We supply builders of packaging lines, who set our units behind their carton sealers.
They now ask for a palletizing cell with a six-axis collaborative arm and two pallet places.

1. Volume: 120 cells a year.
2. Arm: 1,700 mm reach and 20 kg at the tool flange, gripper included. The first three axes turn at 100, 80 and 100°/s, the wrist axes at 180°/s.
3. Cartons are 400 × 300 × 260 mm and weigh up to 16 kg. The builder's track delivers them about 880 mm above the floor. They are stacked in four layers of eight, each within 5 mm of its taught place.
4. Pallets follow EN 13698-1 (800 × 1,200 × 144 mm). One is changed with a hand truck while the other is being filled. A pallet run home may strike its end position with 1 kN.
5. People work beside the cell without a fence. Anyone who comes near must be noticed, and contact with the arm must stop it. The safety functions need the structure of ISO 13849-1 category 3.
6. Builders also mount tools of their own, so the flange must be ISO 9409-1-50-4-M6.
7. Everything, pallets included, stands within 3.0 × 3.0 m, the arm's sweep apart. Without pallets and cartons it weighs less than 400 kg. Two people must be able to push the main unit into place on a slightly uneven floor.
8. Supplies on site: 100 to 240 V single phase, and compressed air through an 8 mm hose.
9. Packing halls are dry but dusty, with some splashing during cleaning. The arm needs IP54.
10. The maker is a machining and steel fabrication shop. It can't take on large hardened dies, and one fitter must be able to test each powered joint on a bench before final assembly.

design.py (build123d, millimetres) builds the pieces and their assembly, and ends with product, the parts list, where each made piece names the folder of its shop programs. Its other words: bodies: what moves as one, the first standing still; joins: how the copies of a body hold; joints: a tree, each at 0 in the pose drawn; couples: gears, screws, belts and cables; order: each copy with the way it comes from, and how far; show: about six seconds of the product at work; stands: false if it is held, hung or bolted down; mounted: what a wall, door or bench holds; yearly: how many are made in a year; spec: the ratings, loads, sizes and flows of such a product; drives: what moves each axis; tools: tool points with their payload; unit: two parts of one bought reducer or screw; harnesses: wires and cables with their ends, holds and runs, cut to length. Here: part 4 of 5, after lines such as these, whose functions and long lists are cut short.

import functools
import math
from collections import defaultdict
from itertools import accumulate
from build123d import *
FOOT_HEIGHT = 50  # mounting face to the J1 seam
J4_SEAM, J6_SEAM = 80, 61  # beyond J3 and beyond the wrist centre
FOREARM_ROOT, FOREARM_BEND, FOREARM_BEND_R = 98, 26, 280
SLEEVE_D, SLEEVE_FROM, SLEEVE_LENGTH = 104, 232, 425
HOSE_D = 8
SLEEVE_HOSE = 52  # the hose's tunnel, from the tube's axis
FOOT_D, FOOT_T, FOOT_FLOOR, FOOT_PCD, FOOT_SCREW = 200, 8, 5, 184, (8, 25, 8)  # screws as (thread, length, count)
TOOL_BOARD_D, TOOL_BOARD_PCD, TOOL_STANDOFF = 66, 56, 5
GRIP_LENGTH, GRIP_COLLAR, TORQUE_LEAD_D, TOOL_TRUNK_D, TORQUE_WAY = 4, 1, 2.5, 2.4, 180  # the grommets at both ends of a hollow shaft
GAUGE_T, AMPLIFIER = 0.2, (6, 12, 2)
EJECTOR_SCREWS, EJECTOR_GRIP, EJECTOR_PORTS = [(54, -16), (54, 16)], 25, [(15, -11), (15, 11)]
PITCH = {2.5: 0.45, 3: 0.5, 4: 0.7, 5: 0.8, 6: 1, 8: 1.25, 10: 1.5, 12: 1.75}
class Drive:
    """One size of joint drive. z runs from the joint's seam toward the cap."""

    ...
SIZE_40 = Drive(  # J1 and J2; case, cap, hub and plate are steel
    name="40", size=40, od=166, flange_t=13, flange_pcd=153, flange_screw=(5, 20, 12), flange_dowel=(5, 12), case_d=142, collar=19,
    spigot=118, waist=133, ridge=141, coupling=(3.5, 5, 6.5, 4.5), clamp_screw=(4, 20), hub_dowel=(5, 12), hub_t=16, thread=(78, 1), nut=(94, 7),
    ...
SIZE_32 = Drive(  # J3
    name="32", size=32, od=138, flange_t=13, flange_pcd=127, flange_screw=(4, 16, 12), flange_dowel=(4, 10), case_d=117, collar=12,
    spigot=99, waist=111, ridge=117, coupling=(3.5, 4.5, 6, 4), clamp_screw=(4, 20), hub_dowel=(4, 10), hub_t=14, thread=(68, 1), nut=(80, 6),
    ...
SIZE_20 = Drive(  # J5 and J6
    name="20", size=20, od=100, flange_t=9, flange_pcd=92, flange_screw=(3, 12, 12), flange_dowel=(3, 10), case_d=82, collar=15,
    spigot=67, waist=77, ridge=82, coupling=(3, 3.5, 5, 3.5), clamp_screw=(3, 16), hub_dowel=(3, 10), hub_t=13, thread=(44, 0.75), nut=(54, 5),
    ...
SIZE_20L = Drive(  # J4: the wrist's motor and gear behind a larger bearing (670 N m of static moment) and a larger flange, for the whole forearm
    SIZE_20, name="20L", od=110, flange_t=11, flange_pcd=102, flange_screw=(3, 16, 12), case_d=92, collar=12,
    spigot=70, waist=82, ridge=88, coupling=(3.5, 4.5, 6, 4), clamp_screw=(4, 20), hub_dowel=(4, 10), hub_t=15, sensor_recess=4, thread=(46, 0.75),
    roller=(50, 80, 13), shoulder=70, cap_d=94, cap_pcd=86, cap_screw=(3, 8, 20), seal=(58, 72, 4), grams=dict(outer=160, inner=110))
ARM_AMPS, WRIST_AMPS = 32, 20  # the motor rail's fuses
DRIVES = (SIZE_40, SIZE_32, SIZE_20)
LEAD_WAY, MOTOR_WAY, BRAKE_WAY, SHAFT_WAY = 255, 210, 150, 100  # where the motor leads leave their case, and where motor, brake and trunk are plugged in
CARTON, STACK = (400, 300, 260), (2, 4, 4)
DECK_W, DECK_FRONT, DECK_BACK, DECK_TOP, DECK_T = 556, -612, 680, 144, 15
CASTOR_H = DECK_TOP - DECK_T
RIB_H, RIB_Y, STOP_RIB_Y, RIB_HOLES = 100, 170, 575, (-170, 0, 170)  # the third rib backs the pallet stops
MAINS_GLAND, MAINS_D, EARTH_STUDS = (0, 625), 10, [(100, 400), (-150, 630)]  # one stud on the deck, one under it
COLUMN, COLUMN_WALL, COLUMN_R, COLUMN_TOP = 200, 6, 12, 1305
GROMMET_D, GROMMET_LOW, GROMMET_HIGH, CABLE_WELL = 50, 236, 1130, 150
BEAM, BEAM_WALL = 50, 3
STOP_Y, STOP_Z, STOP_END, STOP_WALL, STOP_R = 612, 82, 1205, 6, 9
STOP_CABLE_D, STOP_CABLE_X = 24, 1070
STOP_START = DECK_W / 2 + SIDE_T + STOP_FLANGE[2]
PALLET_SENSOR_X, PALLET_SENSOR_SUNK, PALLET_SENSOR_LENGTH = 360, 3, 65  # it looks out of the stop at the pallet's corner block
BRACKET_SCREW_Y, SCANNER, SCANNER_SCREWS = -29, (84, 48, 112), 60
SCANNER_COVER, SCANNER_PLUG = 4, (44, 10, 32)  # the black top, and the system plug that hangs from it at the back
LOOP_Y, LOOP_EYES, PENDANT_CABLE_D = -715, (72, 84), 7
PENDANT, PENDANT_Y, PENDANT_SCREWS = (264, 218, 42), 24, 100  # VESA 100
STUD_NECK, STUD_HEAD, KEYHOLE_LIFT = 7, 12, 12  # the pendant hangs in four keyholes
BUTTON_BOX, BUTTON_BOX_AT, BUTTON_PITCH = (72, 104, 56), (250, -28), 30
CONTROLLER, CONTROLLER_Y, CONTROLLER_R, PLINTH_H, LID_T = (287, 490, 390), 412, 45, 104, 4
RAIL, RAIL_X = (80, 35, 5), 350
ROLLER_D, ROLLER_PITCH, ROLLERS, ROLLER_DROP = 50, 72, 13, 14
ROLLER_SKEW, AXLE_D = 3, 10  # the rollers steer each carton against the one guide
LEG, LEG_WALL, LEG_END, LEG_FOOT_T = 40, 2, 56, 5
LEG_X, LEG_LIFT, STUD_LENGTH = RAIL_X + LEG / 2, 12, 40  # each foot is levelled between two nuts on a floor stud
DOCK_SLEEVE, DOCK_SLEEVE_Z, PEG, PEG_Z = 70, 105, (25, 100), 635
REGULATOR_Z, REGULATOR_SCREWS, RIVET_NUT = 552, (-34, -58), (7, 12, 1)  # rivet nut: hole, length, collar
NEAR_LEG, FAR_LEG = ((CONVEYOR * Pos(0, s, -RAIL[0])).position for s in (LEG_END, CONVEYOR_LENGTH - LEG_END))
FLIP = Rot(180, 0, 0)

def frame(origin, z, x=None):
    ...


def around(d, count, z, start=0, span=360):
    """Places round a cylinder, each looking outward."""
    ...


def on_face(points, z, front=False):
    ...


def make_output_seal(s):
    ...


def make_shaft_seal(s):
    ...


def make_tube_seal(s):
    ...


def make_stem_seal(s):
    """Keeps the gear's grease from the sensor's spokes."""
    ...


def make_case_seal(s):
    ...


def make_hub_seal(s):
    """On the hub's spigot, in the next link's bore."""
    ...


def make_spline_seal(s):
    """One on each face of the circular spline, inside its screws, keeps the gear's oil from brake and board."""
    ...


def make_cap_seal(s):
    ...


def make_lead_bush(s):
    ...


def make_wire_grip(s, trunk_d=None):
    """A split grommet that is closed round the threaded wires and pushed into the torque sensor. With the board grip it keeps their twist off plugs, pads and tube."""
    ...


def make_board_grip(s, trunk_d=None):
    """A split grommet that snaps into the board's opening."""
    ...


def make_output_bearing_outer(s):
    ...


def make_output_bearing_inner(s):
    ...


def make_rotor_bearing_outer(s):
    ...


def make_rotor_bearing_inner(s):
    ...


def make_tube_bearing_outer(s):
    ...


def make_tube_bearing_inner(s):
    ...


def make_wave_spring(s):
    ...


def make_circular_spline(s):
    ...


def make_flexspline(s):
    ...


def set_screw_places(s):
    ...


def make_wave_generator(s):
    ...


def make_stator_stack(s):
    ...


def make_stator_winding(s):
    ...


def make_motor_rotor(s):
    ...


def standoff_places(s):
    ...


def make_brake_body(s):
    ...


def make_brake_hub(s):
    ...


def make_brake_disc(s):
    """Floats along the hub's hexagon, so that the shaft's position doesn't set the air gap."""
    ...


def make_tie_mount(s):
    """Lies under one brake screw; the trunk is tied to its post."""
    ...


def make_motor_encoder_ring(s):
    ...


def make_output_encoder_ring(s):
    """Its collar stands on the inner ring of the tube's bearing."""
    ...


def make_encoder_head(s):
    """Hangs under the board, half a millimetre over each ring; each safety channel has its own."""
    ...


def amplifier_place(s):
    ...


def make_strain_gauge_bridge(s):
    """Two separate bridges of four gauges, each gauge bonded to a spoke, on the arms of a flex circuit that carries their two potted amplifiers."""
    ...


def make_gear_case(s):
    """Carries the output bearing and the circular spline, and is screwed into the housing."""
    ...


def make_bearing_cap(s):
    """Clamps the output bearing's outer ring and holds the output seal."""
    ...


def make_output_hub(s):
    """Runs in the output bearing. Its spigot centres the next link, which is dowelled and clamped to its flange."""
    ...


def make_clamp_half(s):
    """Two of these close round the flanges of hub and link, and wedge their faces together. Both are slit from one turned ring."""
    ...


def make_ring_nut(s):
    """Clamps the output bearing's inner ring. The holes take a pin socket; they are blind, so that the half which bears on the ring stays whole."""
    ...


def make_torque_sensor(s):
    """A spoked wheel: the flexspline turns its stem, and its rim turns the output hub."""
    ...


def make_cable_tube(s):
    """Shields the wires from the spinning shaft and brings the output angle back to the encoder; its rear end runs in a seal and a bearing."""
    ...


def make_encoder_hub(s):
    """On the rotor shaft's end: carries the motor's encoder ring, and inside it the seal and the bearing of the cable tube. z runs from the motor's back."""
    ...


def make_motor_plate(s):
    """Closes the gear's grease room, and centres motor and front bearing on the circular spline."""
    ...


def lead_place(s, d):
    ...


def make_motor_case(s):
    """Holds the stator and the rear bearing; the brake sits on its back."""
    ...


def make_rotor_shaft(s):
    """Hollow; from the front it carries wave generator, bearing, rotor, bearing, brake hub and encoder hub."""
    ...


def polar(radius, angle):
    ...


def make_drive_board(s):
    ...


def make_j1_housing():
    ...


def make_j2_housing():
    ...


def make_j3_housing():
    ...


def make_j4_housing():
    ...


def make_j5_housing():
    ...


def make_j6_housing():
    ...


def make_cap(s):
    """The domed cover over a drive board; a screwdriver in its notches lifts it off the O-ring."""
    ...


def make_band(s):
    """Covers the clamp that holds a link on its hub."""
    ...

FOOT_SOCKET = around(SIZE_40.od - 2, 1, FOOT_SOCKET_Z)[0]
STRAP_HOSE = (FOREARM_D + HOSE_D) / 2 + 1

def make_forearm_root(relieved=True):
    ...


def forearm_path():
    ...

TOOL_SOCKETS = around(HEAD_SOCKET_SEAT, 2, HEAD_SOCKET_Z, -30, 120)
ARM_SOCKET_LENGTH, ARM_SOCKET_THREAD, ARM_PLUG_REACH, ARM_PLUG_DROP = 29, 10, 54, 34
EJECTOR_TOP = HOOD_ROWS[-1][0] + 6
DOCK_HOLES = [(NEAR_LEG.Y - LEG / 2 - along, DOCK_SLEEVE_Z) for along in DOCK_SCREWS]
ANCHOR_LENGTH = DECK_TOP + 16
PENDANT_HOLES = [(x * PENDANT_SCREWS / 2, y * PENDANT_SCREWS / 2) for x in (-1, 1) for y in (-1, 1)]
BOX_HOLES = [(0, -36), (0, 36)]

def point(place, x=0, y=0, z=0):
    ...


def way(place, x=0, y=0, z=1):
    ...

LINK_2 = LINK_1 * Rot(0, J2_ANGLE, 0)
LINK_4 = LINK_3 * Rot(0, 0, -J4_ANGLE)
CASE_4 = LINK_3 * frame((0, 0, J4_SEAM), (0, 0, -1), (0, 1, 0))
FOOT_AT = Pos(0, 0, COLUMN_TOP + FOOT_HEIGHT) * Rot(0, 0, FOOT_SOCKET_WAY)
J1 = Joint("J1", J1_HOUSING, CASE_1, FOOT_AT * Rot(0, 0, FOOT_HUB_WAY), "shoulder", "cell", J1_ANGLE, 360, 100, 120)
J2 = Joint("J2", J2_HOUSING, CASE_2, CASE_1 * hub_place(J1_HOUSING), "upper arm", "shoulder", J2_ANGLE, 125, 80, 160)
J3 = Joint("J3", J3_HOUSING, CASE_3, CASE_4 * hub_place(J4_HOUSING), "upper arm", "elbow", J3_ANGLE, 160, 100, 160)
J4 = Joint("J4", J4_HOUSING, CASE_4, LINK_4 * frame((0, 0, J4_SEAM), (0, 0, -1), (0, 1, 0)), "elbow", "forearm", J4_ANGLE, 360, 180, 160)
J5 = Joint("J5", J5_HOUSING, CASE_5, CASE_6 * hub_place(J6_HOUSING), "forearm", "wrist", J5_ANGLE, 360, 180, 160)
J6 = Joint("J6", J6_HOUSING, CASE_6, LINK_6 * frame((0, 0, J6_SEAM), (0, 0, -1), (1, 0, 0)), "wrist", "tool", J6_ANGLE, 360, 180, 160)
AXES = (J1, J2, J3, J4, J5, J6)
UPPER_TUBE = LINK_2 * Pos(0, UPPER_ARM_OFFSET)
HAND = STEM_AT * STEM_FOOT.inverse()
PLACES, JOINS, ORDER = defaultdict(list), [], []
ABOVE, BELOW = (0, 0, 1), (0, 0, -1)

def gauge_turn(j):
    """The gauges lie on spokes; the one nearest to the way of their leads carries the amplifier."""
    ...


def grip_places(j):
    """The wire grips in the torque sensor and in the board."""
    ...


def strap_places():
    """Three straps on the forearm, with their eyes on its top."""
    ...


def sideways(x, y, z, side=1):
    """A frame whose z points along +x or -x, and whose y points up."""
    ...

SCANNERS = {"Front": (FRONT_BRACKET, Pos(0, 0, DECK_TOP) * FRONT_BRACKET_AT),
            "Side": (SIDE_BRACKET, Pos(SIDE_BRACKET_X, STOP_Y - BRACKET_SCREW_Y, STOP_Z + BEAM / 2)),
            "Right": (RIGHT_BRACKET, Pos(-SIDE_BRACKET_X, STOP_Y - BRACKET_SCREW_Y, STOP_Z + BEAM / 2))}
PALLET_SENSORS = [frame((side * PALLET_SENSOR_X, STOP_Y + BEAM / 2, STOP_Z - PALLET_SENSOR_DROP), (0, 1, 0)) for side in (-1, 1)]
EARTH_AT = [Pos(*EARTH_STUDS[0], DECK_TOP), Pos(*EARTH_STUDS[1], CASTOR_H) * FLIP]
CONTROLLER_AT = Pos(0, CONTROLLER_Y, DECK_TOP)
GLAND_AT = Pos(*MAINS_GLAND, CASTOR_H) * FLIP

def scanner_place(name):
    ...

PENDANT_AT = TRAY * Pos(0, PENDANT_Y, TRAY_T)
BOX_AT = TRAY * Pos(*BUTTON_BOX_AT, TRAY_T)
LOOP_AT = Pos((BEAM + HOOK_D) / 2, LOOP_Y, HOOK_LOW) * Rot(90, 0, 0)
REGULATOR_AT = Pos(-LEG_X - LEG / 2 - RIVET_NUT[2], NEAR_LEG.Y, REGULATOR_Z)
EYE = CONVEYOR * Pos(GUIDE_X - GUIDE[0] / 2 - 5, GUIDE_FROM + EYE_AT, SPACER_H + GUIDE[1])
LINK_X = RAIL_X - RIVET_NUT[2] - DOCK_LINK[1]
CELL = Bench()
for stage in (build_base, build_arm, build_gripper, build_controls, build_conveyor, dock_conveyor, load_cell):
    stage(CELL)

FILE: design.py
# ================================================================ wiring
# Mains, 100-240 V 16 A, comes through a gland to the controller and goes no further. Earth leads bond the deck to the controller and the conveyor to
# the deck; column, post and stops are bolted to the base on bare faces, and the arm cable's earth core and screen end on the socket's shell in the foot.
# The arm cable and the trunk from board to board carry the twisted CAN pair and three rails, each with its own fuse in the controller:
#   +48V   motors: 32 A (1.5 kW), 80 A for 2 s, on two wires a pole in the arm cable and four in the trunk; the brake chopper is on the arm's side of the contactor.
#          Two matched 10 A fuses side by side on the elbow's board guard the thinner wires to the wrist.
#   +48VS  brake coils and gate drivers: 2 A, through two safety relays in series. Without it no bridge can switch and no brake stays open,
#          whatever the processors do, and the motors can't feed it.
#   +48VL  processors, encoders, torque sensors and tool: 2 A, never cut by a stop.
# The pendant's two-channel stop button slows the arm under power, and opens +48VS and +48V after 0.5 s at the latest; the vacuum stays on.
# The three scanners slow the arm (warning field) or hold it in a monitored stop (OSSD pair), with no use of the brakes; the controller
# selects their fields, so that one pallet is changed while the other is filled.
# The 24 V 5 A rail, fused with 1 A at each socket, feeds pendant, button box, scanners.
# Sockets J3, J4 and J5 of each drive board take motor, fused brake and the two torque amplifiers.
# Standstill, speed and force are watched on two channels in each joint (ISO 13849-1 category 3). The drive's processor and a monitor of another type
# each have their own regulator, clock, head on both encoder rings, gauge bridge and CAN transceiver. Either stops the joint alone: the first by its
# gate and brake signals, the monitor by a switch in the board's +48VS, which both read back. Each sends its own counted and checksummed frames
# (EN 50325-5); if they disagree, or one is missing for 20 ms, the controller's two safety processors open +48VS and +48V.
# Each drive gets the trunk through its shaft on the bench, before its grips go in. Its front plug parts at the seam: those of J1, J3 and J4 at a pair in foot, elbow and
# forearm root, and J6's at the tool board, each behind a spare loop; those of J2 and J5 at the neighbour's board, under its cap.
# The tool board ends the CAN pair and makes 24 V 3 A, fused with 1.5 A at each tool socket; the gripper cable takes it to the ejector's valve and vacuum switch.
HARNESSES = []
CUT = {  # free lengths
    "J1 motor leads": [85], "J2 motor leads": [85], "J3 motor leads": [80], "J4 motor leads": [70], "J5 motor leads": [70], "J6 motor leads": [70],
    "J1 brake leads": [55], "J2 brake leads": [55], "J3 brake leads": [48], "J4 brake leads": [35], "J5 brake leads": [35], "J6 brake leads": [35],
    "J1 torque leads": [16, 229, 33], "J2 torque leads": [16, 229, 33], "J3 torque leads": [16, 194, 33],
    "J4 torque leads": [16, 161, 27], "J5 torque leads": [16, 161, 27], "J6 torque leads": [16, 161, 27],
    "Foot leads": [75], "J1 trunk": [240, 226, 29], "J2 trunk": [29, 160, 226, 29], "Upper arm trunk": [29, 895, 26], "J3 trunk": [145, 192, 21], "Elbow leads": [18, 140],
    "J4 trunk": [190, 160, 18], "Forearm trunk": [18, 625], "J5 trunk": [18, 115, 159, 18], "Tool trunk": [100, 161, 18],
    "Tool socket leads 1": [31], "Tool socket leads 2": [31], "Gripper cable": [155],
    "Arm cable": [1720], "Pendant cable": [780, 870, 1650], "Button cable": [1195, 820], "Mains cord": [525, 82], "Deck earth lead": [150], "Conveyor earth lead": [355],
    "Front scanner cable": [205, 172, 930], "Side scanner cable": [1530], "Right scanner cable": [1530], "Pallet sensor cable 1": [610], "Pallet sensor cable 2": [610],
    "Photo eye cable": [375, 130, 130, 130, 825], "Supply hose": [555, 142], "Gripper hose": [1045, 3220, 416, 840, 183, 194, 910],
}
COLOURS = ("white", "brown", "green", "yellow", "grey", "pink", "blue", "red")  # DIN 47100


def points(place, *spots):
    return [point(place, *spot) for spot in spots]


def end(copy, by, place, **more):
    return {**({"on": copy} if copy else {}), "by": by, "at": point(place), "out": way(place), "row": way(place, 0, 1, 0), **more}


def ring(copy, m, face, out):
    """A ring terminal on a face; its wire leaves toward out."""
    return {"on": copy, "by": f"ring M{m}", "at": point(face), "out": list(out), "row": way(face)}


def socket(j, ref, **more):
    return {"board": j.copy["board"], "ref": ref, **more}


def harness(name, a, via, b, after=None, run=(), **more):
    """One run from end a to end b. via: points, and holds, each of which starts another free length."""
    lengths, holds = iter(CUT.get(name, [0] * 20)), {}
    stations = ["a", next(lengths)]
    for stop in via:
        if isinstance(stop, dict):
            holds[f"h{len(holds) + 1}"] = stop
        stations += [f"h{len(holds)}", next(lengths)] if isinstance(stop, dict) else [list(stop)]
    HARNESSES.append({"name": name, **({"after": after} if after else {}), "ends": {"a": a, "b": b}, "holds": holds, "runs": [dict(run, via=[*stations, "b"])], **more})


def wires(*rows):
    return [[net, f"a.{k}", f"b.{k}", size, amps] for k, (net, size, amps) in enumerate(rows, 1)]


def cable(kind, d, nets="", amps=0.5):
    cores = [[net, str(k), str(k), COLOURS[k - 1], amps if net[0] == "+" or net == "GND" else 0.05] for k, net in enumerate(nets.split(), 1)]
    return [{"kind": kind, "d": d, "from": "a", "to": "b", **({"cores": cores} if cores else {})}]


def through_shaft(j, offset, bow):
    """From the grip in the torque sensor up the cable tube to the grip in the board; trunk and torque leads bow to opposite sides."""
    places = grip_places(j)
    low, high = ({"by": j.copy[grip], "at": point(place, offset, 0, GRIP_COLLAR - GRIP_LENGTH / 2), "along": way(j.case), "after": j.copy[grip]}
                 for grip, place in zip(("sensor grip", "board grip"), places))
    return [low, point(places[1], bow, 0, (j.drive.z_sensor - j.drive.z_board) / 2), high]


def tie(copy, at, along, **more):
    return {"tie": copy, "at": list(at), "along": list(along), **more}


def tape(copy, at, along):
    return {"by": "tape", "on": copy, "at": list(at), "along": list(along)}


def down_neck(j, after, spare=0):
    """From a board's neck socket over the tie mount and past the motor into the neck; spare is how far its slack swings aside there."""
    s = j.drive
    x = s.brake_pcd / 2 + s.tie_reach + (s if s.size == 20 else SIZE_40).trunk_d / 2
    hold = tie(j.copy["tie mount"], point(j.case, x, 0, s.z_brake + s.tie_h / 2), way(j.case, z=-1), after=after)
    heads = max(s.case_top + s.spline_screw[0], j.housing.z_neck - 5)
    bight = [(x + 2, 0, s.z_brake - 12), (x + 2, spare, heads + 30), (x + 2, spare, heads + 8), (x + 6, spare / 3, heads + 4)]
    return [hold, *points(j.case, *(bight if spare else [(x + 1, 0, heads + 20), (x + 12, 0, heads + 5)]))]


def wire_joint(j):
    s, after = j.drive, j.copy["last"]
    size, ring = {40: "AWG12 PTFE", 32: "AWG16 PTFE", 20: "AWG20 PTFE"}[s.size], s.can_d / 2 + s.lead_hole + 4
    rise = [(*polar(ring, LEAD_WAY - 5), s.z_lead + 2), (*polar(ring - 1, MOTOR_WAY + 14), s.z_lead)] if s is SIZE_20 else [
        (*polar(ring, LEAD_WAY + 3), s.z_lead + 10), (*polar(s.brake_d / 2 + 11, LEAD_WAY + 3), s.z_brake)]
    contacts = {40: {"amps": 26, "mm2": 3.5}, 20: {"amps": 8.5}}.get(s.size, {})  # Mega-Fit terminals for AWG12; high-current Micro-Fit terminals
    harness(f"{j.name} motor leads", end(j.copy["winding"], "lead", j.case * lead_place(s, s.stator[0] - 5), pitch=s.winding / 4),
            points(j.case, *rise), socket(j, "J3", fitted_in_place=True, **contacts), after, {"cover": "braid"},
            wires=wires(*((phase, f"{size} {colour}", s.amps) for phase, colour in zip("UVW", ("red", "white", "black")))))
    harness(f"{j.name} brake leads", end(j.copy["brake"], "lead", j.case * around(s.brake_d, 1, s.z_brake - 5, BRAKE_WAY - 35)[0]),
            points(j.case, (*polar(s.brake_d / 2 + 6, BRAKE_WAY - 15), s.z_brake - 5)), socket(j, "J4"), after,
            wires=wires(("+48VB", "AWG26 PTFE red", 0.15), ("BRAKE", "AWG26 PTFE blue", 0.15)))
    amplifier = j.output * gauge_turn(j) * amplifier_place(s) * Pos(0, 0, AMPLIFIER[2])
    harness(f"{j.name} torque leads", end(j.copy["bridge"], "lead", amplifier, pitch=0.8), [point(amplifier, -4, 0, 4), *through_shaft(j, s.lead_x, s.lead_x - 0.5)],
            socket(j, "J5", fitted_in_place=True), after, {"cover": "twisted"},
            wires=wires(*((net, f"AWG30 PTFE flex {colour}", 0.01) for net, colour in zip(TORQUE_PINS.split(), COLOURS))))


TORQUE_PINS = "+3V3 TQP TQN GND GND TMN TMP +3V3M"
TRUNK_PINS, TOOL_TRUNK_PINS = "+48VL +48V +48V +48V +48V GND CANH CANL GND GND GND +48VS", "+48VL CANH CANL GND"
SIGNAL_WIRES = {"+48VL": ("AWG24 PTFE flex orange", 2), "+48VS": ("AWG24 PTFE flex violet", 1.1),
                "CANH": ("AWG26 PTFE flex twisted yellow", 0.05), "CANL": ("AWG26 PTFE flex twisted green", 0.05)}  # the CAN pair has a lay of 20


def trunk(name, a, via, b, after, gauge, amps, rail="+48V", **run):
    """Fine-stranded torsion wire; amps is the fuse ahead of it."""
    sizes = {**SIGNAL_WIRES, "+48V": (f"AWG{gauge} PTFE flex red", amps / 4), "GND": (f"AWG{gauge} PTFE flex black", amps / 4)}
    harness(name, a, via, b, after, run, wires=wires(*((rail if net == "+48V" else net, *sizes[net]) for net in TRUNK_PINS.split())))


TOOL_PINS = ("DI1 DO1 DO2 DO3 +24VA DI3 DI2 GND", "DI4 DO4 DO5 DO6 +24VB DI6 DI5 GND")


def wire_arm():
    for j in AXES:
        wire_joint(j)
    up, top = {j: through_shaft(j, j.drive.trunk_x, -2) for j in AXES}, {j: socket(j, "J2", keyed="by length", fitted_in_place=True) for j in AXES}
    in_foot, in_root = FOOT_AT * sideways(0, 30, FOOT_FLOOR - FOOT_HEIGHT + 6) * Rot(0, 0, 90), J4.output * Pos(0, 0, -FOREARM_ROOT) * FLIP
    trunk("Foot leads", end("Arm socket-1", "lead", FOOT_AT * FOOT_SOCKET * Pos(3, 0, -16) * FLIP, pitch=1.2), points(FOOT_AT, (48, 8, -38), (40, 26, -39)),
          end(None, "Mini-Fit 2x6", in_foot, mates="J1 trunk.a", fitted_in_place=True), "Arm socket-1", 18, ARM_AMPS)
    trunk("J1 trunk", end(None, "Mini-Fit 2x6", in_foot * Rot(0, 180, 0), mates="Foot leads.b", after="@J1 joint"),
          [*points(FOOT_AT, *((*polar(46, turn), -40) for turn in (165, 205, 245, 285)), (32, -22, -40), (20, -3, -41)), *up[J1]], top[J1], J1.copy["last"], 18, ARM_AMPS)
    for j, shaft, gauge, amps in ((J1, J2, 18, ARM_AMPS), (J6, J5, 20, WRIST_AMPS)):
        closed = shaft.copy["band"]
        trunk(f"{shaft.name} trunk", socket(j, "J1", after=closed), down_neck(j, closed, 0.35 * shaft.drive.spigot) + up[shaft], top[shaft], shaft.copy["last"], gauge, amps)
    in_elbow = CASE_4 * frame((58, 0, J4_SEAM - 28), (0, -1, 0))
    trunk("Elbow leads", socket(J4, "J1"), [down_neck(J4, J4.copy["last"])[0], *points(CASE_4, (42, -3, 110), (50, -25, 98), (58, -44, 78), (58, -36, 57))],
          end(None, "Micro-Fit 2x6", in_elbow, body="elbow", mates="J3 trunk.a", after="@J4 joint"), J4.copy["last"], 20, WRIST_AMPS)
    trunk("J3 trunk", end(None, "Micro-Fit 2x6", in_elbow * Rot(0, 180, 0), body="elbow", mates="Elbow leads.b", after="@J4 joint"),
          [*points(CASE_4, (58, 36, 57), (58, 44, 78), (56, 28, 95), (60, 6, 86)), *up[J3]], top[J3], J3.copy["last"], 20, WRIST_AMPS, "+48V>+48VW")
    trunk("Upper arm trunk", socket(J2, "J1"), down_neck(J2, "Sleeve-1") + down_neck(J3, J3.copy["band"])[::-1], socket(J3, "J1", keyed="by length", after=J3.copy["band"]),
          "Sleeve-1", 18, ARM_AMPS, cover="ties")
    coil = points(J4.output, *((*polar(19, 90 * k), 30 - FOREARM_ROOT + 8 * k) for k in range(5)))
    trunk("J4 trunk", end(None, "Micro-Fit 2x6", in_root * Rot(0, 180, 0), body="forearm", mates="Forearm trunk.b", after="@forearm"), coil + up[J4], top[J4], J4.copy["last"], 20, WRIST_AMPS)
    along_forearm = points(LINK_4, *(forearm_path() @ (k / 6) for k in range(5, 0, -1)))
    trunk("Forearm trunk", socket(J5, "J1", after=J4.copy["band"]), down_neck(J5, J4.copy["band"]) + along_forearm,
          end(None, "Micro-Fit 2x6", in_root, body="forearm", mates="J4 trunk.a", after="@forearm"), "Forearm-1", 20, WRIST_AMPS, cover="ties")
    sizes = {**SIGNAL_WIRES, "GND": ("AWG24 PTFE flex black", 2)}
    spare = points(J6.output, (-10, 8, -25), (-20, 14, -27), (-27, 0, -28), (-20, -14, -27), (-8, -6, -24))
    harness("Tool trunk", {"board": "Tool board-1", "ref": "J1"}, spare + up[J6], top[J6], J6.copy["last"],
            wires=[[net, f"a.{k}", f"b.{TRUNK_PINS.split().index(net) + 1}", *sizes[net]] for k, net in enumerate(TOOL_TRUNK_PINS.split(), 1)])
    for k, (place, nets) in enumerate(zip(TOOL_SOCKETS, TOOL_PINS), 1):
        back = J6.output * place * Pos(0, 0, -9) * FLIP
        harness(f"Tool socket leads {k}", end(f"Tool socket-{k}", "lead", back, pitch=0.8), [point(back, -5, 0, 15)], {"board": "Tool board-1", "ref": f"J{k + 1}", "keyed": "by length", "fitted_in_place": True},
                "Tool socket-2", wires=wires(*((net, f"AWG28 PTFE {colour}", 1.5 if net[0] in "+G" else 0.1) for net, colour in zip(nets.split(), COLOURS))))
    harness("Gripper cable", end("Tool socket-2", "M8 8", J6.output * TOOL_SOCKETS[1] * Pos(0, 0, 6)), points(HAND, (24, 52, 180), (42, 28, 155), (22, -6, 120)),
            end("Ejector-1", "M8 8", HAND * Pos(*EJECTOR_PORTS[0], EJECTOR_TOP)), cables=cable("8x0.14 black cable", 4.5, TOOL_PINS[1], 0.2))


def to_controller(name, a, via, port, plug, kind):
    """A cable that ends under the controller, and rises to it through the slot in the deck."""
    place = CONTROLLER_AT * Pos(*port, PLINTH_H) * FLIP
    harness(name, a, [*via, point(place, z=PLINTH_H)], end("Controller case-1", plug, place, keyed="by coding and label"), cables=kind)


def under_deck(x, y, z):
    """Down the well under the column, and back through the rib."""
    return [(x, y, DECK_TOP), (x, y + 25, z + 18), (x, RIB_Y - 60, z), (x, RIB_Y + 50, z)]


def into_column(x, z):
    return [(x, -COLUMN / 2 - 25, GROMMET_LOW + z - 4), (x, -COLUMN / 2 + 25, GROMMET_LOW + z)]


COIL = [{"by": "Cable strap-1", "at": point(LOOP_AT, y=-drop), "along": [0, side, 0]} for drop, side in zip(LOOP_EYES, (1, -1))]
PENDANT_LOOPS = [(-200, -836, 1154), (-210, -797, 1022), (-140, -763, 821), (-60, -779, 678), (10, -785, 630), COIL[0], (-45, -631, 594), (-50, -514, 443),
                 (-50, -524, 351), (-30, -604, 334), (10, -680, 445), (30, -675, 570), COIL[1], (0, -765, 580), (-50, -745, 490), (-75, -661, 357), (-75, -513, 255), (-70, -344, 190), (-40, -200, 185)]
BOX_LOOP = [(245, -880, 814), (215, -805, 578), (170, -725, 399), (125, -617, 287), (80, -497, 245), tape("Deck-1", (80, -300, DECK_TOP + 3), (0, 1, 0)), (20, -190, 175)]


def wire_cell():
    plug = FOOT_AT * FOOT_SOCKET * Pos(ARM_PLUG_DROP, 0, ARM_PLUG_REACH) * Rot(0, 90, 0)
    cores = [*(("+48V", f"{colour} 4 mm2", ARM_AMPS / 2) for colour in ("red", "brown")), *(("GND", f"{colour} 4 mm2", ARM_AMPS / 2) for colour in ("black", "blue")),
             ("PE", "green-yellow 4 mm2", 0), ("+48VL", "orange 0.5 mm2", 2), ("+48VS", "violet 0.5 mm2", 1.1), ("CANH", "yellow 0.25 mm2", 0.05), ("CANL", "green 0.25 mm2", 0.05)]
    to_controller("Arm cable", end("Arm socket-1", "M23 9", plug, drawn="Arm plug-1"),
                  [(-50, 172, 1190), (-48, 125, GROMMET_HIGH), (-48, 80, GROMMET_HIGH), (-40, 20, 1050), *under_deck(-35, 20, 70)], (-35, -90), "M23 9",
                  [{"kind": "5x4 black hybrid cable with a control pair and a screened twisted CAN pair", "d": 13, "from": "a", "to": "b",
                    "cores": [[net, str(k), str(k), colour, amps] for k, (net, colour, amps) in enumerate(cores, 1)]}])
    to_controller("Pendant cable", end("Pendant case-1", "lead", PENDANT_AT * sideways(-PENDANT[0] / 2, 40, 15, -1)), [*PENDANT_LOOPS, *into_column(0, 8), *under_deck(0, 0, 85)],
                  (0, -120), "M12 8", cable("8x0.25 black cable", 7, "+24V GND STOP1A STOP1B STOP2A STOP2B DATA+ DATA-"))
    to_controller("Button cable", end("Button box-1", "lead", BOX_AT * frame((0, -BUTTON_BOX[1] / 2 - 22, BUTTON_BOX[2] / 2), (0, -1, 0))), [*BOX_LOOP, *into_column(11, -6), *under_deck(25, -10, 80)],
                  (35, -90), "M12 8", cable("8x0.14 grey cable", 5, "+24V GND START STOP RESET LAMP1 LAMP2 LAMP3"))
    scanner, sensor = cable("8x0.14 black cable", 5, "+24V GND OSSD1 OSSD2 WARN FIELD1 FIELD2 RESET", 0.3), cable("4x0.25 black cable", 4.5, "+24V NC GND NO", 0.1)
    front, *rear = (scanner_place(name) * sideways(side * SCANNER_PLUG[0] / 2, -(SCANNER[0] + SCANNER_PLUG[1]) / 2, 30, side) for name, side in zip(SCANNERS, (1, 1, -1)))
    to_controller("Front scanner cable", end("Scanner head-1", "lead", front), [(-68, -635, 128), (-85, -600, 160), *(tape("Deck-1", (-85, y, DECK_TOP + 3), (0, 1, 0)) for y in (-500, -330)), (-25, -190, 172), *into_column(-11, -6), *under_deck(-15, -15, 62)],
                  (-15, -30), "M12 8", scanner)
    for k, (side, name, lead, eye) in enumerate(zip((-1, 1), ("Side", "Right"), rear, PALLET_SENSORS), 1):
        in_stop = [(side * x, STOP_Y + y, STOP_Z + z) for x, y, z in ((STOP_CABLE_X, 50, 0), (STOP_CABLE_X, 12, 0), (STOP_CABLE_X - 40, -12, 0), (PALLET_SENSOR_X, 0, 10),
                                                                    (STOP_START + 30, 0, 0), (STOP_START - 50, 0, 0), (80, 4, 0))]
        to_controller(f"{name} scanner cable", end(f"Scanner head-{k + 1}", "lead", lead), [(side * 1125, 748, 72), (side * 1080, 722, 76), *in_stop, (side * 42, STOP_RIB_Y, 80)], (side * 40, 50), "M12 8", scanner)
        round_side = [(side * x, y, z) for x, y, z in ((335, 700, 78), (270, 705, 90), (70, 650, 75), (22, STOP_RIB_Y, 72))]
        to_controller(f"Pallet sensor cable {k}", end(f"Pallet sensor-{k}", "lead", eye * Pos(0, 0, PALLET_SENSOR_SUNK - BEAM + PALLET_SENSOR_LENGTH)), round_side, (side * 20, 90), "M12 4", sensor)
    down_leg = [tie("Short leg-1", (-LEG_X, NEAR_LEG.Y + LEG / 2 + 2.5, z), BELOW) for z in (590, 460, 330, 200)]
    to_controller("Photo eye cable", end("Photo eye-1", "lead", EYE * sideways(-12, 0, 14, -1)),
                  [(-370, 915, 810), (-400, 920, 730), *down_leg, (-330, 925, 120), (-250, 860, 85), (-70, 700, 60), (-30, STOP_RIB_Y, 57)], (0, 40), "M12 4", sensor)
    gland = {"by": "Mains gland-1", "at": point(GLAND_AT, z=15), "along": list(ABOVE)}
    harness("Mains cord", end(None, "open", frame((420, 740, MAINS_D / 2), (-1, 0, 0))), [(170, 715, 6), (40, 650, 25), gland],
            end("Controller case-1", "M17 3", Pos(*MAINS_GLAND, DECK_TOP + PLINTH_H) * FLIP, fitted_in_place=True, amps=20),
            cables=[{"kind": "3x2.5 black mains cord", "d": MAINS_D, "from": "a", "to": "b",
                     "cores": [["L", "1", "1", "brown", 16], ["N", "2", "2", "blue", 16], ["PE", "3", "3", "green-yellow", 0]]}])
    earth = [["PE", "a.1", "b.1", "4 mm2 flex green-yellow"]]
    harness("Deck earth lead", ring("Controller case-1", 5, Pos(*EARTH_STUDS[0], DECK_TOP + PLINTH_H) * FLIP, (0, 1, 0)), [(EARTH_STUDS[0][0], EARTH_STUDS[0][1] + 55, DECK_TOP + PLINTH_H / 2)],
            ring("Earth stud-1", 6, EARTH_AT[0] * Pos(0, 0, 3), (0, 1, 0)), wires=earth)
    harness("Conveyor earth lead", ring("Earth stud-2", 6, EARTH_AT[1] * Pos(0, 0, 3), (0, 1, 0)), [(-170, 720, 95), (-290, 830, 45)],
            ring("Dock link-1", 5, sideways(-LINK_X, *DOCK_HOLES[0]), BELOW), wires=earth)


def lay_hoses():
    hose = cable("PU hose 8x5.7 light blue", HOSE_D)
    inlet, outlet = (end("Regulator body-1", "fitting", REGULATOR_AT * Pos(-25, y, -20) * FLIP) for y in (10, -10))
    harness("Supply hose", end(None, "open", frame((-600, 1000, HOSE_D / 2), (1, 0, 0))), [(-450, 1020, 5), (-400, 960, 40), tie("Short leg-1", (-LEG_X - (LEG + HOSE_D) / 2, NEAR_LEG.Y + 10, 390), ABOVE)], inlet, cables=hose)
    tunnel = [{"by": "Sleeve-1", "at": point(UPPER_TUBE, 0, -SLEEVE_HOSE, SLEEVE_FROM + z), "along": way(LINK_2)} for z in (5, SLEEVE_LENGTH - 5)]
    straps = [{"by": f"Hose strap-{k}", "at": point(place, STRAP_HOSE), "along": way(place)} for k, place in enumerate(strap_places(), 1)]
    harness("Gripper hose", outlet,
            [(-415, 887, 370), (-400, 790, 200), (-350, 780, 115), (-190, 700, 70), (-135, STOP_RIB_Y, 85), (-112, 480, 110), tape("Deck-1", (-110, 360, CASTOR_H - HOSE_D / 2), (0, -1, 0)),
             (-135, RIB_Y, 80), (-40, 20, 60), (40, 0, DECK_TOP),
             *((*polar(75, 90 * k), 250 + 45 * k) for k in range(17)), (0, 20, 1080), (-32, 80, GROMMET_HIGH), (-28, 130, GROMMET_HIGH),
             (20, 135, 1180), (60, 108, 1290), (85, 75, 1335), (90, -40, 1335), (20, -100, 1335),
             *points(LINK_2, (-10, 110, -105), (100, 95, -65), (162, 46, 16), (127, 40, 95), (30, 110, 130)), *tunnel,
             *points(LINK_2, (-40, 135, 700), (-165, 100, 780), (-170, -40, 830), (-70, -150, 850), (70, -130, 850)), *straps,
             *points(LINK_4, (0, 60, 610)), *points(HAND, (-175, -85, 130), (-235, -10, 40), (-240, 50, 22), (-205, 95, 80), (-140, 100, 145), (-60, 85, 140), (5, 30, 115))],
            end("Ejector-1", "fitting", HAND * Pos(*EJECTOR_PORTS[1], EJECTOR_TOP)), cables=hose)


for stage in (wire_arm, wire_cell, lay_hoses):
    stage()

# ================================================================ bill of pieces
ALUMINIUM, STEEL, WHITE, SILVER, BRIGHT = "aluminium 6061-T6", "mild steel S235", "#f2f2f0 paint", "#b9bbbd paint", "aluminium"
SHAFT_STEEL, HARD_ALUMINIUM = ("alloy steel 42CrMo4", "steel"), ("aluminium 7075-T6", BRIGHT)
CASE_STEEL = "steel C45"
BLACK_STEEL = (CASE_STEEL, "blackened steel")
PIECES = {}


def made(material, finish, *names, **more):
    PIECES.update({name: {"folder": name.lower().replace(" ", "_"), "material": material, "finish": finish, **more} for name in names})


def bought(name, unit, material, finish, grams, **more):
    PIECES[name] = {"bought": unit, "material": material, "finish": finish, "grams": grams, **more}


def threads(places, d, depth, pitch=None, male=False):
    return [{"male": male, "d": d, "pitch": pitch or PITCH[d], "from": point(place), "to": point(place, z=-depth)} for place in places]


def o_ring(name, bore, cord=Drive.cord):
    PIECES[name] = {"bought": f"ORING {bore:g}x{cord}"}  # the next smaller stock ring, stretched to this bore


def list_output(s):
    n, heavy = s.name, s is SIZE_40
    made(CASE_STEEL if heavy else ALUMINIUM, WHITE, f"Gear case {n}")
    made(*(BLACK_STEEL if heavy else (ALUMINIUM, BRIGHT)), f"Bearing cap {n}")
    made(*(BLACK_STEEL if heavy else HARD_ALUMINIUM), f"Output hub {n}", threads=threads([Pos(0, 0, s.z_nut + s.nut[1] + 1)], s.thread[0], s.nut[1] + 0.5, s.thread[1], male=True))
    made(*BLACK_STEEL, f"Ring nut {n}", threads=threads([Pos(0, 0, s.nut[1])], s.thread[0], s.nut[1], s.thread[1]))
    made(*(BLACK_STEEL if heavy else HARD_ALUMINIUM), f"Clamp half {n}")
    made("silicone", "#e4e4e2 plastic", f"Band {n}")
    bearing = "crossed roller bearing {} x {} x {}, split outer ring".format(*s.roller)
    bought(f"Output bearing outer {n}", bearing, "bearing steel", "ground steel", s.grams["outer"])
    bought(f"Output bearing inner {n}", bearing, "bearing steel", "ground steel", s.grams["inner"])
    bought(f"Output seal {n}", "shaft seal {} x {} x {}, NBR".format(*s.seal), "rubber NBR", "black rubber", round(s.seal[0] / 5))
    o_ring(f"Case seal {n}", s.case_d - 2 * s.groove_depth)
    o_ring(f"Hub seal {n}", s.spigot - 2 * s.groove_depth)

def list_drive(s):
    n, g = s.size, s.grams
    made(*(BLACK_STEEL if s is SIZE_40 else (ALUMINIUM, BRIGHT)), f"Motor plate {n}")
    made(ALUMINIUM, BRIGHT, f"Motor case {n}", f"Encoder hub {s.shaft}")
    made("stainless steel 304", "ground steel", f"Cable tube {n}")
    made(*SHAFT_STEEL, f"Rotor shaft {n}")
    made(*(SHAFT_STEEL if s is SIZE_40 else HARD_ALUMINIUM), f"Torque sensor {n}")
    made("FR4", "green plastic", f"Drive board {n}")
    made("ABS", "#f2f2f0 plastic", f"Cap {n}")
    for ratio, peak in s.gear_peaks.items():
        gear = f"strain wave reducer, high-torque cup set {n} with hollow wave generator, bore {s.hub_seat} H6, {ratio} to 1, {s.gear_nm} N m average, {peak} N m peak"
        bought(f"Circular spline {n} i{ratio}", gear, "cast iron", "grey steel", g["spline"])
        bought(f"Flexspline {n} i{ratio}", gear, "alloy steel", "bright steel", g["flex"])
        bought(f"Wave generator {n} i{ratio}", gear, "bearing steel", "bright steel", g["wave"], threads=threads(set_screw_places(s), *s.set_screw))
    motor = f"frameless torque motor {s.stator[0]} x {s.stack}, bore {s.rotor_bore}, {s.motor_nm} N m, 48 V {s.amps} A"
    bought(f"Stator stack {n}", motor, "laminated silicon steel", "steel", g["stack"])
    bought(f"Stator winding {n}", motor, "copper, potted", "copper", g["windings"] / 2)
    bought(f"Motor rotor {n}", motor, "steel ring with neodymium magnets", "nickel", g["rotor"])
    brake = f"spring-applied hollow-shaft brake {s.brake_nm} N m, 48 V 7 W, {s.brake_d} x {s.brake_h}"
    bought(f"Brake body {n}", brake, "steel", "zinc steel", g["brake"], threads=threads(standoff_places(s), 3, 6.5))
    bought(f"Brake disc {n}", brake, "steel with linings", "blackened steel", g["disc"])
    bought(f"Brake hub {n}", brake, "steel", "blackened steel", g["hub"])
    o_ring(f"Spline seal {n}", *s.spline_seal)
    o_ring(f"Cap seal {n}", s.rim_seal_d)
    o_ring(f"Stem seal {n}", s.stem - 2 * s.groove_depth)
    bought(f"Wire grip {n}", f"split rubber grommet for a {s.eye} mm hole, for bundles of {s.trunk_d} and {TORQUE_LEAD_D}", "rubber EPDM", "black rubber", 1)
    bought(f"Board grip {n}", "split rubber grommet for a {} x {} opening, for bundles of {} and {}".format(*s.plug_pass, s.trunk_d, TORQUE_LEAD_D), "rubber EPDM", "black rubber", 2)
    bought(f"Lead bush {n}", f"insulating bush for a {s.lead_hole} mm hole", "PA66", "black plastic", 0.1)
    bought(f"Strain gauge bridge {n}", f"strain gauge set for a {s.window[1]} mm circle: two separate full bridges of 1 kilohm, each with its amplifier, 3.3 V, differential output 1 V, with leads", "polyimide", "#c8862a plastic", 2)
    k = s.shaft
    ball = f"thin section bearing {k} x {s.ball_d} x {s.ball_w}, radial, sealed, clearance C3"  # the press fit on the rotor shaft takes up to 0.017 of the clearance
    bought(f"Rotor bearing outer {k}", ball, "bearing steel", "ground steel", k / 2)
    bought(f"Rotor bearing inner {k}", ball, "bearing steel", "ground steel", round(k / 3))
    bought(f"Wave spring {k}", f"wave spring washer for a {s.ball_d} mm bearing, free height 3", "spring steel", "blackened steel", 1)
    bought(f"Shaft seal {k}", f"shaft seal {k} x {s.inner_seal_d} x {s.inner_seal_w}, NBR", "rubber NBR", "black rubber", 3)
    bought(f"Motor encoder ring {k}", f"magnetic encoder ring {s.rings[0]}, incremental", "stainless steel with ferrite", "dark grey plastic", k)
    bought(f"Output encoder ring {k}", f"magnetic encoder ring {s.rings[1]}, absolute 19 bit", "stainless steel with ferrite", "dark grey plastic", k / 2)
    steady = f"thin section bearing {s.tube[0]} x {s.tube_bearing_d} x {s.tube_bearing_w}, radial, sealed"
    bought(f"Tube bearing outer {k}", steady, "bearing steel", "ground steel", k / 10)
    bought(f"Tube bearing inner {k}", steady, "bearing steel", "ground steel", k / 10 - 0.5)
    bought(f"Tube seal {k}", "shaft seal {} x {} x {}, NBR".format(s.tube[0], *s.tube_seal), "rubber NBR", "black rubber", 1)
    bought(f"Tie mount {k}", f"cable tie mount for an M{s.brake_screw[0]} screw", "steel", "zinc steel", 1)
    bought(f"Encoder head {k}", "dual magnetic encoder read head for rings {} and {}, 3.3 V".format(*s.rings), "epoxy", "black plastic", 1)


for size in (*DRIVES, SIZE_20L):
    list_output(size)
for size in DRIVES:
    list_drive(size)
made("aluminium A356", WHITE, *(f"{j.name} housing" for j in AXES))
made(ALUMINIUM, WHITE, "Forearm root", "Forearm", "Tool head", "Gripper plate")
made(CASE_STEEL, "nickel", "Foot")
made(ALUMINIUM, BRIGHT, "Upper tube", "Gripper adapter", "Gripper stem", "End stop", "Stop block", "Guide arm", "Side guide", "Spacer", "Heat spreader", "Orifice plate", "Tie rod")
made("FR4", "green plastic", "Tool board")
made("PA12", WHITE, "Gripper hood")
made("foam", "#262626 plastic", "Sleeve", "Gripper foam")
made(STEEL, SILVER, "Deck", "Side plate", "Rib", "Dock bar", "Column tube", "Column foot", "Column head", "Pallet stop", "Right pallet stop", "Stop flange", "Dock plate", "Dock link",
     "Front scanner bracket", "Side scanner bracket", "Right scanner bracket", "Post", "Post foot", "Pendant tray", "Cable hook",
     "Short leg", "Tall leg", "Leg insert", "Leg foot", "Cross brace", "Side brace", "Dock sleeve", "Peg", "Gusset", "Rail", "Fishplate")
STANDARDS = {"Cap screw": "ISO4762", "Button screw": "ISO7380", "Countersunk screw": "ISO10642", "Set screw": "ISO4026", "Nut": "ISO4032", "Dowel": "ISO2338"}
for piece in PLACES:
    family, _, code = piece.rpartition(" ")
    if family in STANDARDS:
        PIECES[piece] = {"bought": f"{STANDARDS[family]} {code}", "finish": "zinc steel"}
for height in (TOOL_STANDOFF, SIZE_20.standoff, SIZE_40.standoff):
    bought(f"Standoff M3x{height}", f"male-female hexagon standoff M3 x {height} + 5", "brass", "nickel", height / 5,
           threads=threads([Location()], 3, 5, male=True) + threads([Pos(0, 0, height)], 3, min(6, height - 1)))
ARM_CONNECTOR = "M23 hybrid connector pair, 4 poles of 28 A, earth and 4 signals: panel socket with M20 thread and leads, angled plug"
ARM_COUPLING = [Pos(0, 0, ARM_SOCKET_LENGTH)], 23, ARM_SOCKET_THREAD, 1
bought("Arm plug", ARM_CONNECTOR, "zinc", "black plastic", 140, threads=threads(*ARM_COUPLING))
bought("Arm socket", ARM_CONNECTOR, "brass", "nickel", 70, threads=threads([Location()], 20, 16, 1.5, male=True) + threads(*ARM_COUPLING, male=True))
bought("Tool wire grip", f"split rubber grommet for a {SIZE_20.eye} mm hole, for bundles of {TOOL_TRUNK_D} and {TORQUE_LEAD_D}", "rubber EPDM", "black rubber", 1)
bought("Tool board grip", "split rubber grommet for a {} x {} opening, for bundles of {} and {}".format(*SIZE_20.plug_pass, TOOL_TRUNK_D, TORQUE_LEAD_D), "rubber EPDM", "black rubber", 1)
bought("Pull dowel 6x16", "hardened dowel 6 x 16 with pulling thread M4", "steel", "ground steel", 3)
bought("Gap pad", "soft thermal gap pad, 6 W/m K, insulating, self-adhesive, 3 mm free", "silicone", "#8fa3b8 plastic", 7)
bought("Mains gland", "cable gland M20 x 1.5, long thread, with strain relief", "PA6", "black plastic", 12, threads=threads([Location()], 20, DECK_T, 1.5, male=True))
bought("Earth stud", "earth stud M6 with toothed collar and nut", "steel", "zinc steel", 10, threads=threads([Location()], 6, 10, male=True))
bought("Knob screw", "star knob 26 with stud M6 x 12", "PA6", "black plastic", 10, threads=threads([Location()], 6, 12, male=True))
bought("Pendant stud", f"keyhole stud M4, neck {STUD_NECK}, head {STUD_HEAD}", "steel", "zinc steel", 5, threads=threads([Location()], 4, 8, male=True))
bought("Sleeve plug", f"ribbed end plug for square tube {LEG} x {LEG_WALL}", "rubber TPE", "black plastic", 9)
bought("Tool socket", "M8 panel socket, 8 poles, female, with leads", "brass", "nickel", 6, threads=threads([Location()], 8, 9, 0.5, male=True))
bought("Hose strap", "hook-and-loop hose strap 9 x 300", "fabric", "black plastic", 3)
bought("Cable strap", "hook-and-loop cable strap 9 x 300", "fabric", "#e2561c plastic", 3)
bought("Ejector", "multi-stage vacuum ejector with normally open valve, blow-off, check valve, filter, vacuum switch, silencer and port seal, 24 V 2 W, 320 L/min", "PA6", "black plastic", 260)
bought("Castor body", "levelling castor 76 x 129, M12 stem, 500 kg", "aluminium", "#e8e8e4 paint", 700, threads=threads([Pos(0, 0, CASTOR_H + 14)], 12, 14, male=True))
bought("Castor pad", "levelling castor 76 x 129, M12 stem, 500 kg", "PA6", "black plastic", 200)
PIECES["Floor anchor"] = {"bought": f"ROD M12x{ANCHOR_LENGTH}"}
PIECES["Floor stud"] = {"bought": f"ROD M12x{STUD_LENGTH}"}
bought("Peg plug", f"ribbed end plug for tube {PEG[0]} x {LEG_WALL}", "rubber TPE", "#b9bbbd plastic", 3)
bought("Rivet nut M5", "blind rivet nut M5, knurled, flat collar", "steel", "zinc steel", 2, set=True, threads=threads([Pos(0, 0, RIVET_NUT[2])], 5, RIVET_NUT[1]))
bought("Stop grommet", f"rubber grommet for a {STOP_CABLE_D} mm hole", "rubber EPDM", "black rubber", 4)
bought("Column grommet", f"rubber grommet for a {GROMMET_D} mm hole", "rubber EPDM", "black rubber", 14)
bought("Pallet sensor", "fixed-field photoelectric sensor M12 with background suppression, range 2 to 25 mm on wood, 24 V, with lock nut", "brass", "nickel", 35, threads=threads([Location()], 12, BEAM - PALLET_SENSOR_SUNK, 1, male=True))
SCANNER_UNIT = "safety laser scanner 270 degrees with switched protective and warning fields, 24 V 6 W"
bought("Scanner body", SCANNER_UNIT, "aluminium", "#e6c619 paint", 600, threads=threads(on_face([(-SCANNER_SCREWS / 2, 0), (SCANNER_SCREWS / 2, 0)], 0, front=True), 5, 10))
bought("Scanner head", SCANNER_UNIT, "PC", "black plastic", 200)
PENDANT_UNIT = "teach pendant 10.1 inch with two-channel emergency stop, 24 V"
bought("Pendant case", PENDANT_UNIT, "PC-ABS", "#45453c plastic", 600, threads=threads(on_face(PENDANT_HOLES, 0, front=True), 4, 10))
bought("Pendant screen", PENDANT_UNIT, "glass", "#c5d2d6 paint", 180)
bought("Emergency stop", PENDANT_UNIT, "PA6", "#d8352a plastic", 20)
bought("Button box", "control station with three lit push buttons, 24 V", "PC", "#c4c6c8 plastic", 240, threads=threads(on_face(BOX_HOLES, 0, front=True), 4, 10))
bought("Push button", "control station with three lit push buttons, 24 V", "PC", "#33486e plastic", 20)
CONTROLLER_UNIT = ("robot controller with mains switch, fuses, earthed case, brake chopper, two safety processors and two-channel safety relays, 100-240 V in, "
                   f"out 48 V {ARM_AMPS} A (80 A peak), 48 V 2 A logic, 48 V 2 A safe, 24 V 5 A")
bought("Controller plinth", CONTROLLER_UNIT, "ABS", "#232426 plastic", 900)
bought("Controller case", CONTROLLER_UNIT, "steel", "#adadad paint", 7600)
bought("Controller lid", CONTROLLER_UNIT, "ABS", "#58585a plastic", 500)
ROLLER_UNIT = f"conveyor roller {ROLLER_D} x {2 * RAIL_X}, on ball bearings, sprung axle {AXLE_D}"
bought("Roller axle", ROLLER_UNIT, "steel", "zinc steel", 800)
bought("Roller shell", ROLLER_UNIT, "steel", "zinc steel", 1300)
bought("Photo eye", "diffuse photoelectric sensor, block, 24 V", "ABS", "#3a3c3e plastic", 50)
REGULATOR_UNIT = "air pressure regulator G1/4 with gauge, push-in ports, 0.6 MPa"
bought("Regulator body", REGULATOR_UNIT, "aluminium", "#2c2e30 paint", 220)
bought("Regulator knob", REGULATOR_UNIT, "acetal (POM)", "#3f97d0 plastic", 30)
bought("Regulator gauge", REGULATOR_UNIT, "steel", "chrome", 50)
bought("Pallet", "Euro pallet EN 13698-1", "pine", "#d6bc6e paint", 22000, prop=True)
bought("Carton", "carton {} x {} x {}, filled".format(*CARTON), "card", "#df8250 paint", 4000, prop=True)


def copies(piece, shape):
    return [place * shape for place in PLACES[piece]]


if __name__ == "__main__":
    assembly = Compound(children=[
        *copies("Gear case 40", make_gear_case(SIZE_40)),  # Gear case 40
        *copies("Bearing cap 40", make_bearing_cap(SIZE_40)),  # Bearing cap 40
        *copies("Output hub 40", make_output_hub(SIZE_40)),  # Output hub 40
        *copies("Ring nut 40", make_ring_nut(SIZE_40)),  # Ring nut 40
        *copies("Clamp half 40", make_clamp_half(SIZE_40)),  # Clamp half 40
        *copies("Band 40", make_band(SIZE_40)),  # Band 40
        *copies("Output bearing outer 40", make_output_bearing_outer(SIZE_40)),  # Output bearing outer 40
        *copies("Output bearing inner 40", make_output_bearing_inner(SIZE_40)),  # Output bearing inner 40
        *copies("Output seal 40", make_output_seal(SIZE_40)),  # Output seal 40
        *copies("Case seal 40", make_case_seal(SIZE_40)),  # Case seal 40
        *copies("Hub seal 40", make_hub_seal(SIZE_40)),  # Hub seal 40
        *copies("Gear case 32", make_gear_case(SIZE_32)),  # Gear case 32
        *copies("Bearing cap 32", make_bearing_cap(SIZE_32)),  # Bearing cap 32
        *copies("Output hub 32", make_output_hub(SIZE_32)),  # Output hub 32
        *copies("Ring nut 32", make_ring_nut(SIZE_32)),  # Ring nut 32
        *copies("Clamp half 32", make_clamp_half(SIZE_32)),  # Clamp half 32
        *copies("Band 32", make_band(SIZE_32)),  # Band 32
        *copies("Output bearing outer 32", make_output_bearing_outer(SIZE_32)),  # Output bearing outer 32
        *copies("Output bearing inner 32", make_output_bearing_inner(SIZE_32)),  # Output bearing inner 32
        *copies("Output seal 32", make_output_seal(SIZE_32)),  # Output seal 32
        *copies("Case seal 32", make_case_seal(SIZE_32)),  # Case seal 32
        *copies("Hub seal 32", make_hub_seal(SIZE_32)),  # Hub seal 32
        *copies("Gear case 20", make_gear_case(SIZE_20)),  # Gear case 20
        *copies("Bearing cap 20", make_bearing_cap(SIZE_20)),  # Bearing cap 20
        *copies("Output hub 20", make_output_hub(SIZE_20)),  # Output hub 20
        *copies("Ring nut 20", make_ring_nut(SIZE_20)),  # Ring nut 20
        *copies("Clamp half 20", make_clamp_half(SIZE_20)),  # Clamp half 20
        *copies("Band 20", make_band(SIZE_20)),  # Band 20
        *copies("Output bearing outer 20", make_output_bearing_outer(SIZE_20)),  # Output bearing outer 20
        *copies("Output bearing inner 20", make_output_bearing_inner(SIZE_20)),  # Output bearing inner 20
        *copies("Output seal 20", make_output_seal(SIZE_20)),  # Output seal 20
        *copies("Case seal 20", make_case_seal(SIZE_20)),  # Case seal 20
        *copies("Hub seal 20", make_hub_seal(SIZE_20)),  # Hub seal 20
        *copies("Gear case 20L", make_gear_case(SIZE_20L)),  # Gear case 20L
        *copies("Bearing cap 20L", make_bearing_cap(SIZE_20L)),  # Bearing cap 20L
        *copies("Output hub 20L", make_output_hub(SIZE_20L)),  # Output hub 20L
        *copies("Ring nut 20L", make_ring_nut(SIZE_20L)),  # Ring nut 20L
        *copies("Clamp half 20L", make_clamp_half(SIZE_20L)),  # Clamp half 20L
        *copies("Band 20L", make_band(SIZE_20L)),  # Band 20L
        *copies("Output bearing outer 20L", make_output_bearing_outer(SIZE_20L)),  # Output bearing outer 20L
        *copies("Output bearing inner 20L", make_output_bearing_inner(SIZE_20L)),  # Output bearing inner 20L
        *copies("Output seal 20L", make_output_seal(SIZE_20L)),  # Output seal 20L
        *copies("Case seal 20L", make_case_seal(SIZE_20L)),  # Case seal 20L
        *copies("Hub seal 20L", make_hub_seal(SIZE_20L)),  # Hub seal 20L
        *copies("Motor plate 40", make_motor_plate(SIZE_40)),  # Motor plate 40
        *copies("Motor case 40", make_motor_case(SIZE_40)),  # Motor case 40
        *copies("Encoder hub 30", make_encoder_hub(SIZE_40)),  # Encoder hub 30
        *copies("Cable tube 40", make_cable_tube(SIZE_40)),  # Cable tube 40
        *copies("Rotor shaft 40", make_rotor_shaft(SIZE_40)),  # Rotor shaft 40
        *copies("Torque sensor 40", make_torque_sensor(SIZE_40)),  # Torque sensor 40
        *copies("Drive board 40", make_drive_board(SIZE_40)),  # Drive board 40
        *copies("Cap 40", make_cap(SIZE_40)),  # Cap 40
        *copies("Circular spline 40 i120", make_circular_spline(SIZE_40)),  # Circular spline 40 i120
        *copies("Flexspline 40 i120", make_flexspline(SIZE_40)),  # Flexspline 40 i120
        *copies("Wave generator 40 i120", make_wave_generator(SIZE_40)),  # Wave generator 40 i120
        *copies("Circular spline 40 i160", make_circular_spline(SIZE_40)),  # Circular spline 40 i160
        *copies("Flexspline 40 i160", make_flexspline(SIZE_40)),  # Flexspline 40 i160
        *copies("Wave generator 40 i160", make_wave_generator(SIZE_40)),  # Wave generator 40 i160
        *copies("Stator stack 40", make_stator_stack(SIZE_40)),  # Stator stack 40
        *copies("Stator winding 40", make_stator_winding(SIZE_40)),  # Stator winding 40
        *copies("Motor rotor 40", make_motor_rotor(SIZE_40)),  # Motor rotor 40
        *copies("Brake body 40", make_brake_body(SIZE_40)),  # Brake body 40
        *copies("Brake disc 40", make_brake_disc(SIZE_40)),  # Brake disc 40
        *copies("Brake hub 40", make_brake_hub(SIZE_40)),  # Brake hub 40
        *copies("Cap seal 40", make_cap_seal(SIZE_40)),  # Cap seal 40
        *copies("Stem seal 40", make_stem_seal(SIZE_40)),  # Stem seal 40
        *copies("Wire grip 40", make_wire_grip(SIZE_40)),  # Wire grip 40
        *copies("Board grip 40", make_board_grip(SIZE_40)),  # Board grip 40
        *copies("Spline seal 40", make_spline_seal(SIZE_40)),  # Spline seal 40
        *copies("Lead bush 40", make_lead_bush(SIZE_40)),  # Lead bush 40
        *copies("Strain gauge bridge 40", make_strain_gauge_bridge(SIZE_40)),  # Strain gauge bridge 40
        *copies("Rotor bearing outer 30", make_rotor_bearing_outer(SIZE_40)),  # Rotor bearing outer 30
        *copies("Rotor bearing inner 30", make_rotor_bearing_inner(SIZE_40)),  # Rotor bearing inner 30
        *copies("Wave spring 30", make_wave_spring(SIZE_40)),  # Wave spring 30
        *copies("Shaft seal 30", make_shaft_seal(SIZE_40)),  # Shaft seal 30
        *copies("Motor encoder ring 30", make_motor_encoder_ring(SIZE_40)),  # Motor encoder ring 30
        *copies("Output encoder ring 30", make_output_encoder_ring(SIZE_40)),  # Output encoder ring 30
        *copies("Tube bearing outer 30", make_tube_bearing_outer(SIZE_40)),  # Tube bearing outer 30
        *copies("Tube bearing inner 30", make_tube_bearing_inner(SIZE_40)),  # Tube bearing inner 30
        *copies("Tube seal 30", make_tube_seal(SIZE_40)),  # Tube seal 30
        *copies("Tie mount 30", make_tie_mount(SIZE_40)),  # Tie mount 30
        *copies("Encoder head 30", make_encoder_head(SIZE_40)),  # Encoder head 30
        *copies("Motor plate 32", make_motor_plate(SIZE_32)),  # Motor plate 32
        *copies("Motor case 32", make_motor_case(SIZE_32)),  # Motor case 32
        *copies("Cable tube 32", make_cable_tube(SIZE_32)),  # Cable tube 32
        *copies("Rotor shaft 32", make_rotor_shaft(SIZE_32)),  # Rotor shaft 32
        *copies("Torque sensor 32", make_torque_sensor(SIZE_32)),  # Torque sensor 32
        *copies("Drive board 32", make_drive_board(SIZE_32)),  # Drive board 32
        *copies("Cap 32", make_cap(SIZE_32)),  # Cap 32
        *copies("Circular spline 32 i160", make_circular_spline(SIZE_32)),  # Circular spline 32 i160
        *copies("Flexspline 32 i160", make_flexspline(SIZE_32)),  # Flexspline 32 i160
        *copies("Wave generator 32 i160", make_wave_generator(SIZE_32)),  # Wave generator 32 i160
        *copies("Stator stack 32", make_stator_stack(SIZE_32)),  # Stator stack 32
        *copies("Stator winding 32", make_stator_winding(SIZE_32)),  # Stator winding 32
        *copies("Motor rotor 32", make_motor_rotor(SIZE_32)),  # Motor rotor 32
        *copies("Brake body 32", make_brake_body(SIZE_32)),  # Brake body 32
        *copies("Brake disc 32", make_brake_disc(SIZE_32)),  # Brake disc 32
        *copies("Brake hub 32", make_brake_hub(SIZE_32)),  # Brake hub 32
        *copies("Cap seal 32", make_cap_seal(SIZE_32)),  # Cap seal 32
        *copies("Stem seal 32", make_stem_seal(SIZE_32)),  # Stem seal 32
        *copies("Wire grip 32", make_wire_grip(SIZE_32)),  # Wire grip 32
        *copies("Board grip 32", make_board_grip(SIZE_32)),  # Board grip 32
        *copies("Spline seal 32", make_spline_seal(SIZE_32)),  # Spline seal 32
        *copies("Lead bush 32", make_lead_bush(SIZE_32)),  # Lead bush 32
        *copies("Strain gauge bridge 32", make_strain_gauge_bridge(SIZE_32)),  # Strain gauge bridge 32
        *copies("Motor plate 20", make_motor_plate(SIZE_20)),  # Motor plate 20
        *copies("Motor case 20", make_motor_case(SIZE_20)),  # Motor case 20
        *copies("Encoder hub 20", make_encoder_hub(SIZE_20)),  # Encoder hub 20
        *copies("Cable tube 20", make_cable_tube(SIZE_20)),  # Cable tube 20
        *copies("Rotor shaft 20", make_rotor_shaft(SIZE_20)),  # Rotor shaft 20
        *copies("Torque sensor 20", make_torque_sensor(SIZE_20)),  # Torque sensor 20
        *copies("Drive board 20", make_drive_board(SIZE_20)),  # Drive board 20
        *copies("Cap 20", make_cap(SIZE_20)),  # Cap 20
        *copies("Circular spline 20 i160", make_circular_spline(SIZE_20)),  # Circular spline 20 i160
        *copies("Flexspline 20 i160", make_flexspline(SIZE_20)),  # Flexspline 20 i160
        *copies("Wave generator 20 i160", make_wave_generator(SIZE_20)),  # Wave generator 20 i160
        *copies("Stator stack 20", make_stator_stack(SIZE_20)),  # Stator stack 20
        *copies("Stator winding 20", make_stator_winding(SIZE_20)),  # Stator winding 20
        *copies("Motor rotor 20", make_motor_rotor(SIZE_20)),  # Motor rotor 20
        *copies("Brake body 20", make_brake_body(SIZE_20)),  # Brake body 20
        *copies("Brake disc 20", make_brake_disc(SIZE_20)),  # Brake disc 20
        *copies("Brake hub 20", make_brake_hub(SIZE_20)),  # Brake hub 20
        *copies("Cap seal 20", make_cap_seal(SIZE_20)),  # Cap seal 20
        *copies("Stem seal 20", make_stem_seal(SIZE_20)),  # Stem seal 20
        *copies("Wire grip 20", make_wire_grip(SIZE_20)),  # Wire grip 20
        *copies("Board grip 20", make_board_grip(SIZE_20)),  # Board grip 20
        *copies("Spline seal 20", make_spline_seal(SIZE_20)),  # Spline seal 20
        *copies("Lead bush 20", make_lead_bush(SIZE_20)),  # Lead bush 20
        *copies("Strain gauge bridge 20", make_strain_gauge_bridge(SIZE_20)),  # Strain gauge bridge 20
        *copies("Rotor bearing outer 20", make_rotor_bearing_outer(SIZE_20)),  # Rotor bearing outer 20
        *copies("Rotor bearing inner 20", make_rotor_bearing_inner(SIZE_20)),  # Rotor bearing inner 20
        *copies("Wave spring 20", make_wave_spring(SIZE_20)),  # Wave spring 20
        *copies("Shaft seal 20", make_shaft_seal(SIZE_20)),  # Shaft seal 20
        *copies("Motor encoder ring 20", make_motor_encoder_ring(SIZE_20)),  # Motor encoder ring 20
        *copies("Output encoder ring 20", make_output_encoder_ring(SIZE_20)),  # Output encoder ring 20
        *copies("Tube bearing outer 20", make_tube_bearing_outer(SIZE_20)),  # Tube bearing outer 20
        *copies("Tube bearing inner 20", make_tube_bearing_inner(SIZE_20)),  # Tube bearing inner 20
        *copies("Tube seal 20", make_tube_seal(SIZE_20)),  # Tube seal 20
        *copies("Tie mount 20", make_tie_mount(SIZE_20)),  # Tie mount 20
        *copies("Encoder head 20", make_encoder_head(SIZE_20)),  # Encoder head 20
        *copies("J1 housing", make_j1_housing()),  # J1 housing
        *copies("J2 housing", make_j2_housing()),  # J2 housing
        *copies("J3 housing", make_j3_housing()),  # J3 housing
        *copies("J4 housing", make_j4_housing()),  # J4 housing
        *copies("J5 housing", make_j5_housing()),  # J5 housing
        *copies("J6 housing", make_j6_housing()),  # J6 housing
        *copies("Forearm root", make_forearm_root()),  # Forearm root
